**Hand-over after the visit to the pump maker**

They build centrifugal pumps and need an open angular contact ball bearing, as one unit, to locate the shaft at the impeller's thrust end. Blower and gearbox builders would take the same size. We plan for 50,000 a year.

**What it fits**
- Shaft 50 mm k5, with a 61 mm diameter shoulder and an M50 x 1.5 locknut.
- Housing bore 110 mm H7, between a shoulder and a cover, each with a 99 mm bore.
- Width 44.4 mm; seat fillets 2 mm. Boundary sizes follow ISO 15 series 33, with normal tolerances to ISO 492.

**What it must do**
- Carry 4 kN radially together with 4 kN of thrust, in either direction, at 2,900 r/min, for at least 16,000 hours (ISO 281, 90% reliability).
- Have a static radial rating of at least 75 kN (ISO 76), for shock in the gearboxes.
- Hold the shaft against tilting on its own. Their shaft calculation needs an effective support span of at least 75 mm along the axis.
- Leave no more than 0.07 mm of axial play when clamped, measured before mounting. It must not be preloaded, and the fitter must have nothing to set.
- Lose no rolling elements while it is being mounted.

It runs in the pump's oil. The housing and its seals keep the oil in and dirt out.

**Who makes it**
A mid-sized bearing maker with pressing, grinding, moulding, heat treatment, turning and forging. It has the usual outside suppliers of rolling elements, seals, castings, sintered parts and wire.

---

## What the pump asks of 30 mm of section

Shaft and housing leave (110 - 50) / 2 = 30 mm of radial height and 44.4 mm of width. Everything has to fit in there.

The life target sets the dynamic rating. At a contact angle near 38 degrees, with thrust equal to the radial load, the ISO 281 factor for thrust is about 0.59. The equivalent load is 4 + 0.59 x 4 = 6.4 kN. Then 16,000 h at 2,900 r/min is 2,784 million turns, so the rating must reach 6.4 x 2,784^(1/3) = 90 kN. The static target is a separate case: 75 kN radially.

## Two rows, leaning apart

Thrust both ways and tilting call for two rows that face opposite ways. Two standard single-row bearings of 50 x 110 mm are 27 mm wide each. The pair takes 54 mm, so it does not fit. Both rows must share one outer ring.

The rows can lean either way. With row centres 11.2 mm from the middle and a pitch diameter of 83 mm, contact lines that meet the shaft axis outside the bearing give a span of 2 x (11.2 + 41.5 tan 38°) = 87 mm. Leaning them inward gives 2 x (41.5 tan 38° - 11.2) = 42 mm, which fails the 75 mm target. A flatter angle of 25 degrees, leaning outward, gives only 61 mm. A steeper angle than 38 degrees widens the span but costs radial rating, which falls with its cosine. I take 38 degrees.

Each ball therefore bears on the outer ring toward its middle and on the inner ring toward the bearing's face. The outer ring gets one tall rib between the rows, and the inner ring gets a tall shoulder at each end.

## Getting enough balls in

The ball is a stock inch size, 11/16 inch or 17.463 mm, with twelve in a row. The ratings are:

- Dynamic: 77.4 x (2 cos 38°)^0.7 x 12^(2/3) x 17.463^1.8 = 96 kN.
- Static: 14.8 x 24 x 17.463² x cos 38° = 85 kN.

A 5/8 inch ball gives about 81 kN dynamic with twelve a row, and about 85 kN with thirteen. Both miss 90 kN. A 3/4 inch ball leaves only 2.4 mm between neighbours on this pitch circle, and two pocket walls with their play would use 1.8 mm of that. The chosen ball leaves 4.0 mm.

A one-piece inner ring cannot slide in past the balls, because its end shoulders are larger than the ball set's bore. Filling slots would cut into the shoulders that take the thrust, so it would have to be filled eccentrically. Each ball takes 24.3 degrees of the pitch circle, so the open half circle admits about eight, and the static rating drops to 85 x 8/12 = 57 kN. I split the inner ring at the middle instead. Each half enters from its own side, and all twelve balls stay.

## Raceways and play

Groove radius is 0.52 of the ball's diameter, 9.08 mm, which is within the limit on which the ISO ratings rest. The inner shoulder is 75 mm in diameter, so its groove runs 61.9 degrees up from the radial plane. On the 90 mm rib the outer groove runs to about 65 degrees. Both leave more than 20 degrees beyond the contact line for the pressure patch to spread.

The low land of each inner half is 65.39 mm in diameter, level with the groove's floor. The ball set's bore is 83 - 17.463 = 65.54 mm, so the half passes with 0.07 mm a side.

Shims or a fitter's adjustment could set the play, but the brief rules out setting. The two ground joint faces meet under the locknut and fix it. The grooves are placed for 0.05 mm of axial play, and the factory trims this by choosing the gauge of the balls. At 25 kN of clamping the joint sees 25,000 / 1,213 mm² = 21 MPa.

## A cage that needs no joining

A riveted two-part cage would have to be closed inside the bearing, where only 4.9 mm separates the balls of the two rows. I use a one-piece pressed cage for each row, finished before it goes in.

It is 0.8 mm DC01 sheet. A tapered collar stands round the inner shoulder. From it a wavy flange arches over each ball and dips to a flat bridge between balls. Each bridge turns down at the rim into a claw that ends 6 mm behind the ball centres. Neighbouring claw tips are 10 mm apart. At their distance from the axis the ball is about 14 mm wide, level with its centre, so once the inner ring is in, the cage cannot lift off its balls.

The pockets are 17.663 mm, which gives 0.2 mm of play. The collar's windows are a few tenths of a millimetre narrower than a ball. Each ball snaps in from the bore and then stays out of it. With the cage centred, its lip clears the inner shoulder by 0.5 mm and its claws clear the outer raceway by 0.4 mm.

## Steel, forging and grinding

Rings and balls are 100Cr6. The static rating assumes a contact pressure of 4,200 MPa, so the rings are hardened in oil to about 60 HRC.

Turned from solid bar, the outer ring would lose 78% of its blank as chips and an inner half 63%. At 50,000 bearings a year, hot-forged rings pay. Forging asks for draft, rounded corners and at least 1 mm of stock. The rings are then turned from both faces, hardened, ground and honed. Both outer raceways are ground in one holding, so that their spacing and alignment do not depend on rechucking.

The two inner halves are one part used twice. Each raceway is gauged from the joint face, because that distance sets the play.

The cage starts as a notched blank. It is drawn, pierced, trimmed and struck to size. Its folds have a 0.8 mm inside radius, except 0.4 mm at the collar's lip, and pocket feet and claws have 1 degree of draft. The rim over each ball is estimated to stretch 50 to 60%, so the cup is annealed between draws.

Balls are bought by grade and gauge from a ball plant. No other piece is bought in.

## Order of assembly

1. Gauge the raceways and choose the ball gauge.
2. Lay an empty cage into the outer ring from one face. Its claws pass the 96.5 mm land with nearly 1 mm a side.
3. Push twelve balls, one at a time, from the bore through the windows into the raceway.
4. Do the same for the other row.
5. Slide the inner halves in from opposite sides until they meet.
6. Clamp, measure play and runout, and oil.

## Check against the brief

- **Fits: met.** Bore 50, outside 110 and width 44.4 mm are ground to ISO 492 normal. The 2.4 mm corners clear the 2 mm seat fillets. The outer face bears on the housing shoulder from about 100 to 105 mm diameter, and the inner face on the shaft shoulder from about 55 to 61 mm.
- **Life: met by calculation.** (96 / 6.4)³ = 3,375 million turns, or 19,400 h against 16,000. The bearing is symmetrical, so this holds for thrust either way.
- **Static rating: met by calculation,** 85 kN against 75.
- **Support span: met,** 87 mm against 75.
- **Axial play: met,** 0.05 mm nominal. Ball selection should hold it between 0.04 and 0.065 mm, and each bearing is measured.
- **No preload: met by calculation** while the inner ring runs no more than about 16 degrees warmer than the outer. The difference in the running pump is still to be tested. The tightest k5 fit has 0.025 mm of interference, which widens the inner raceway by about 0.025 x 50 / 65.4 = 0.019 mm. That takes 0.019 / tan 38° = 0.024 mm off the axial play. An inner ring that runs warmer than the outer takes more: 65.4 x 0.000012 / tan 38° = 0.001 mm per degree. A smallest play of 0.03 mm would leave only 0.006 mm, and 6 degrees would use it up. The balls are therefore chosen for 0.04 to 0.065 mm, which stays under the 0.07 mm allowed and leaves at least 0.04 - 0.024 = 0.016 mm, or about 16 degrees, at the cost of 0.01 mm more float in the shaft.
- **Nothing for the fitter to set: met.** The joint faces are the stop.
- **Balls kept during mounting: not yet met.** The windows hold a ball of 0.2 N, and the land stops the set from sliding out, but nothing yet holds the inner halves in.
- **Running at 2,900 r/min: to be tested.** With a friction coefficient of 0.0024, torque is 0.5 x 0.0024 x 6,400 N x 0.05 m = 0.38 N m, or about 117 W into the oil.

These weak spots remain:

- The windows hold for handling only. A few newtons push a ball back into the bore. This stays open against the brief: until the locknut is on, nothing in the model holds the inner halves in. A clip that joins them, or a mounting sleeve, must be added before release.
- With an inner half out, the fitter must not pull on the cage, because its catch in each pocket is slight. The same clip or sleeve has to rule this out.
- At the full static rating the pressure patch is estimated to end less than 1 degree short of the inner shoulder's edge. Thrust above about 39 kN would run over it.
- The inner halves are matched to their bearing and cannot be swapped. They need a mark that pairs them with it, which isn't in the model yet.

design.py (build123d, millimetres) builds the pieces and their assembly, and ends with product, the parts list, where each made piece names the folder of its shop programs. Its other words: bodies: what moves as one, the first standing still; joints: a tree, each at 0 in the pose drawn; couples: gears, screws, belts and cables; order: each copy with the way it comes from, and how far; show: about six seconds of the product at work; stands: false if it is held, hung or bolted down; mounted: what a wall, door or bench holds; part_of: the larger machine; yearly: how many are made in a year; spec: the ratings, loads, sizes and flows of such a product.

FILE: design.py
"""Double-row angular contact ball bearing with a two-piece inner ring and pressed steel cages."""
from math import cos, radians, sin, tan

from build123d import *


# Faces for shaft and housing: ISO 15 series 33, corners to ISO 582
BORE = 50
OUTSIDE = 110
WIDTH = 44.4
CORNER = 2.4  # clears seat fillets of R2

# Rolling set
BALL = 17.463  # 11/16 inch, ISO 3290
BALLS = 12  # in a row
PITCH = 83
ROW = 11.2  # from the middle to each row
CONTACT = 38  # degrees; pressure points 87 apart, static rating 85 kN to ISO 76
GROOVE = 0.52 * BALL  # raceway radius
END_PLAY = 0.05  # with the inner halves clamped; set by the choice of ball gauge; the tightest shaft fit takes 0.024 of it

# Outer ring
RECESS = 99.5
RECESS_DEPTH = 3.5
RECESS_CHAMFER = 0.3
LAND = 96.5  # keeps the ball set in when an inner half is drawn out
RIB = 90  # between the rows

# Inner ring halves
SHOULDER = 75  # carries the whole contact patch at the static radial rating, and up to 39 kN of thrust
SHOULDER_CHAMFER = 1.2
JOINT_CHAMFER = 0.5

# Cage, pressed to size before assembly; its heights count from the plane of the ball centres
SHEET = 0.8
BEND = SHEET  # inside radius of every fold at the pockets, bridges and claws
POCKET = BALL + 0.2
DRAFT = 1  # degrees, on the pockets' feet and the claws
COLLAR = 77.6  # inside, level with the ball centres; its windows, 0.3 narrower than the balls, keep them out of the bore
COLLAR_TAPER = 2  # degrees
COLLAR_TOP = 9.8
COLLAR_BEND = 0.4
LIP = 76
BAND = 85.5  # across the pockets' crowns
SCALLOP = 60  # radius of the rim over each ball
RELIEF = 0.5  # radius of the notch between pocket and claw
BRIDGE = 94.5  # across the bridges
DROP = 2.8  # to the underside of the bridges
CLAW = 6  # each bridge turns down into a claw, which reaches 1.8 behind its two balls and locks the cage on
CLAW_GAP = 10  # between the tips of two claws

# Each groove's centre lies on the line of contact, beyond the ball's centre: (radius, height)
HALF = WIDTH / 2
SHIFT_R = (GROOVE - BALL / 2) * cos(radians(CONTACT))
SHIFT_Z = (GROOVE - BALL / 2) * sin(radians(CONTACT)) - END_PLAY / 4
OUTER_GROOVE = (PITCH / 2 - SHIFT_R, ROW + SHIFT_Z)
INNER_GROOVE = (PITCH / 2 + SHIFT_R, ROW - SHIFT_Z)
INNER_LAND = 2 * (INNER_GROOVE[0] - GROOVE)  # level with the groove's floor, so that it passes the balls
FOLD = BRIDGE / 2 - SHEET - BEND  # radius at which the bridges turn down
POCKET_END = FOLD - RELIEF  # radius at which the pockets' walls end
FROM_CORNER = (Align.MIN, Align.MIN)
STANDING = (Align.CENTER, Align.CENTER, Align.MIN)


def make_outer_ring():
    with BuildPart() as ring:
        with BuildSketch(Plane.XZ) as section:
            with Locations((LAND / 2, 0)):
                Rectangle((OUTSIDE - LAND) / 2, HALF, align=FROM_CORNER)
            with Locations((RIB / 2, 0)):
                Rectangle((LAND - RIB) / 2, ROW, align=FROM_CORNER)
            with Locations((0, HALF - RECESS_DEPTH)):
                Rectangle(RECESS / 2, RECESS_DEPTH, align=FROM_CORNER, mode=Mode.SUBTRACT)
            with Locations(OUTER_GROOVE):
                Circle(GROOVE, mode=Mode.SUBTRACT)
            mouth, corner = section.vertices().group_by(Axis.Y)[-1].sort_by(Axis.X)
            fillet(corner, CORNER)
            chamfer(section.vertices().sort_by_distance(mouth)[0], RECESS_CHAMFER)
            mirror(about=Plane.XZ)
        revolve(axis=Axis.Z)
    return ring.part


def make_inner_ring():
    """One half, standing on its joint face."""
    with BuildPart() as ring:
        with BuildSketch(Plane.XZ) as section:
            with Locations((BORE / 2, 0)):
                Rectangle((INNER_LAND - BORE) / 2, INNER_GROOVE[1], align=FROM_CORNER)
            with Locations((BORE / 2, INNER_GROOVE[1])):
                Rectangle((SHOULDER - BORE) / 2, HALF - INNER_GROOVE[1], align=FROM_CORNER)
            with Locations(INNER_GROOVE):
                Circle(GROOVE, mode=Mode.SUBTRACT)
            chamfer(section.vertices().group_by(Axis.Y)[0], JOINT_CHAMFER)
            chamfer(section.vertices().group_by(Axis.Y)[-1].sort_by(Axis.X)[-1], SHOULDER_CHAMFER)
            fillet(section.vertices().group_by(Axis.Y)[-1].sort_by(Axis.X)[0], CORNER)
        revolve(axis=Axis.Z)
    return ring.part


def cage_form(skin):
    """All that lies under the cage's lower face (skin 0) or upper face (skin SHEET), before it is trimmed."""
    taper, draft = radians(COLLAR_TAPER), radians(DRAFT)
    collar, top = COLLAR / 2 + skin / cos(taper), COLLAR_TOP - SHEET + skin
    radius, foot, bridge = POCKET / 2 + skin, BALL / 2, skin - DROP
    with BuildPart() as pocket:
        with BuildSketch(Plane.XZ):
            with BuildLine():
                dome = CenterArc((0, 0), radius, 90, DRAFT - 90)
                Polyline(dome @ 1, (radius / cos(draft) + foot * tan(draft), -foot), (0, -foot), dome @ 0)
            make_face()
        revolve(axis=Axis.Z)
    with BuildPart() as seats:
        with PolarLocations(PITCH / 2, BALLS):
            Sphere(POCKET / 2, rotation=(0, 0, 180))
        Cylinder(POCKET_END, 2 * BALL, mode=Mode.SUBTRACT)
    with BuildPart() as form:
        # Collar, bridges and pockets, with all their folds rounded
        with Locations((0, 0, -foot)):
            Cone(collar + foot * tan(taper), collar - top * tan(taper), foot + top, align=STANDING)
            fillet(form.edges().group_by(Axis.Z)[-1], COLLAR_BEND + skin)
            Cylinder(OUTSIDE / 2, foot + bridge, align=STANDING)
        with PolarLocations(PITCH / 2, BALLS):
            add(pocket.part)
        feet = form.edges().filter_by_position(Axis.Z, bridge - 0.01, bridge + 0.01).sort_by(Edge.length)[:-1]
        fillet([*form.edges().filter_by(GeomType.BSPLINE), *feet], BEND + SHEET - skin)
        # Beyond the pockets the rim turns down, and the balls' seats part it into claws
        with BuildSketch(Plane.XZ):
            with BuildLine():
                fold = CenterArc((FOLD, -DROP - BEND), BEND + skin, 90, DRAFT - 90)
                tip = PolarLine(fold @ 1, foot, DRAFT - 90) @ 1
                Polyline(tip, (0, tip.Y), (0, BALL), (POCKET_END, BALL), (POCKET_END, bridge), fold @ 0)
            make_face()
        revolve(axis=Axis.Z, mode=Mode.INTERSECT)
        add(seats.part, mode=Mode.SUBTRACT)
    return form.part


def make_cage():
    """A collar with a wavy flange, which arches over each ball and ends in a claw between each two."""
    upper, lower = cage_form(SHEET), cage_form(0)
    with BuildSketch() as notch:
        with Locations((BAND / 2 + SCALLOP, 0)):
            Circle(SCALLOP)
        Circle(FOLD, mode=Mode.INTERSECT)
        fillet([v for v in notch.vertices() if abs(v.Y) > CLAW_GAP / 2], RELIEF)
        with Locations((POCKET_END, 0)):
            Rectangle(BALL, CLAW_GAP, align=(Align.MIN, Align.CENTER))
    with BuildPart() as cage:
        add(upper)
        add(lower, mode=Mode.SUBTRACT)
        with BuildSketch(Plane.XY.offset(-CLAW)):
            Circle(OUTSIDE / 2)
            Circle(LIP / 2, mode=Mode.SUBTRACT)
            with PolarLocations(0, BALLS):
                add(notch.sketch, mode=Mode.SUBTRACT)
        extrude(amount=2 * BALL, mode=Mode.INTERSECT)
    return cage.part


def make_ball():
    with BuildPart() as ball:
        Sphere(BALL / 2)
    return ball.part


if __name__ == "__main__":
    outer_ring, inner_ring, cage, ball = make_outer_ring(), make_inner_ring(), make_cage(), make_ball()
    front = Pos(0, 0, OUTSIDE / 2) * Rot(90, 0, 0)
    rear = front * Rot(180, 0, 0)
    row = Pos(0, 0, ROW)
    pockets = PolarLocations(PITCH / 2, BALLS).locations
    assembly = Compound(children=[
        front * outer_ring,  # Outer ring-1
        front * inner_ring,  # Inner ring-1
        rear * inner_ring,  # Inner ring-2
        front * row * cage,  # Cage-1
        rear * row * cage,  # Cage-2
        *[front * row * pocket * ball for pocket in pockets],  # Ball
        *[rear * row * pocket * ball for pocket in pockets],  # Ball
    ])

# Rolling without slip: turns of a cage, and of a ball in its pocket, for one turn of the shaft
CAGE_SPEED = (1 - BALL * cos(radians(CONTACT)) / PITCH) / 2
BALL_SPEED = (1 - CAGE_SPEED) * CAGE_SPEED * 2 * PITCH / BALL
PAST_LIP = (PITCH + BALL - LIP) / 2 + 0.5  # a ball comes into the bore this far inside its place
DIP = 4  # and this far below it
AXLE = {"type": "hinge", "on": "outer ring", "at": [0, 0, OUTSIDE / 2], "axis": [0, 1, 0]}

bodies, joints, couples = {"outer ring": ["Outer ring-1"]}, [], []
order = [{"put": ["Outer ring-1"]}]
for n, side in ((1, -1), (2, 1)):
    half, carrier, face = f"inner ring {n}", f"cage {n}", Vector(0, side, 0)
    numbers = range((n - 1) * BALLS + 1, n * BALLS + 1)
    rolling = {"drive": half, "friction": True, "planet": True}
    bodies[half], bodies[carrier] = [f"Inner ring-{n}"], [f"Cage-{n}"]
    joints.append({"name": half, "moves": half, "hosted": True, **AXLE})
    # The cage rides on its balls and touches neither ring; a hinge on the outer ring
    joints.append({"name": carrier, "moves": carrier, **AXLE})
    couples.append({"follows": carrier, "ratio": CAGE_SPEED, "between": [f"Ball-{numbers[0]}", "Outer ring-1"], **rolling})
    # The empty cage goes in first. Its balls snap in from the bore, one at a time: each window springs 0.15 a side, at the pocket's crown
    order.append({"put": [f"Cage-{n}"], "from": list(face), "travel": HALF})
    for place, k in enumerate(numbers):
        name, spoke = f"ball {k}", Vector(1, 0, 0).rotate(Axis.Y, side * place * 360 / BALLS)
        centre = Vector(AXLE["at"]) + spoke * PITCH / 2 + face * ROW
        spin = face * cos(radians(CONTACT)) + spoke * sin(radians(CONTACT))
        bodies[name] = [f"Ball-{k}"]
        # The raceways carry the ball and its load, and the cage only spaces it; a hinge on the cage
        joints.append({"name": name, "type": "hinge", "on": carrier, "moves": name, "at": list(centre), "axis": list(spin)})
        couples.append({"follows": name, "ratio": -side * BALL_SPEED, "between": [f"Ball-{k}", f"Inner ring-{n}"], **rolling})
        order.append({"put": [f"Ball-{k}"], "path": [list(-spoke * PAST_LIP - face * DIP), list(face * WIDTH)]})
order += [{"put": ["Inner ring-1"], "from": [0, -1, 0], "travel": WIDTH}, {"put": ["Inner ring-2"], "from": [0, 1, 0], "travel": WIDTH}]

product = {
    "name": "Double-row angular contact ball bearing",
    "yearly": 50000,
    "pieces": {
        "Outer ring": {"folder": "outer_ring", "material": "bearing steel 100Cr6", "finish": "steel"},
        "Inner ring": {"folder": "inner_ring", "material": "bearing steel 100Cr6", "finish": "steel"},
        "Cage": {"folder": "cage", "material": "steel DC01", "finish": "steel"},
        "Ball": {"bought": f"BALL {BALL}", "material": "bearing steel 100Cr6", "finish": "polished steel"},
    },
    "bodies": bodies,
    "joints": joints,
    "couples": couples,
    "order": order,
    "show": [{"move": {"inner ring 1": 720, "inner ring 2": 720}, "seconds": 6, "steady": True}],
    "stands": False,
    "part_of": "centrifugal pump",
    "mounted": ["Outer ring-1"],
    "spec": {
        "size": [OUTSIDE, WIDTH, OUTSIDE],
        "grams": 1900,
        "mates": [["Outer ring-1", "bearing 3310"], ["Inner ring-1", "bearing 3310"]],
        "loads": [{"on": "Inner ring-1", "newtons": 85000, "way": [0, 0, -1]}],  # static radial rating; both halves share it
    },
}
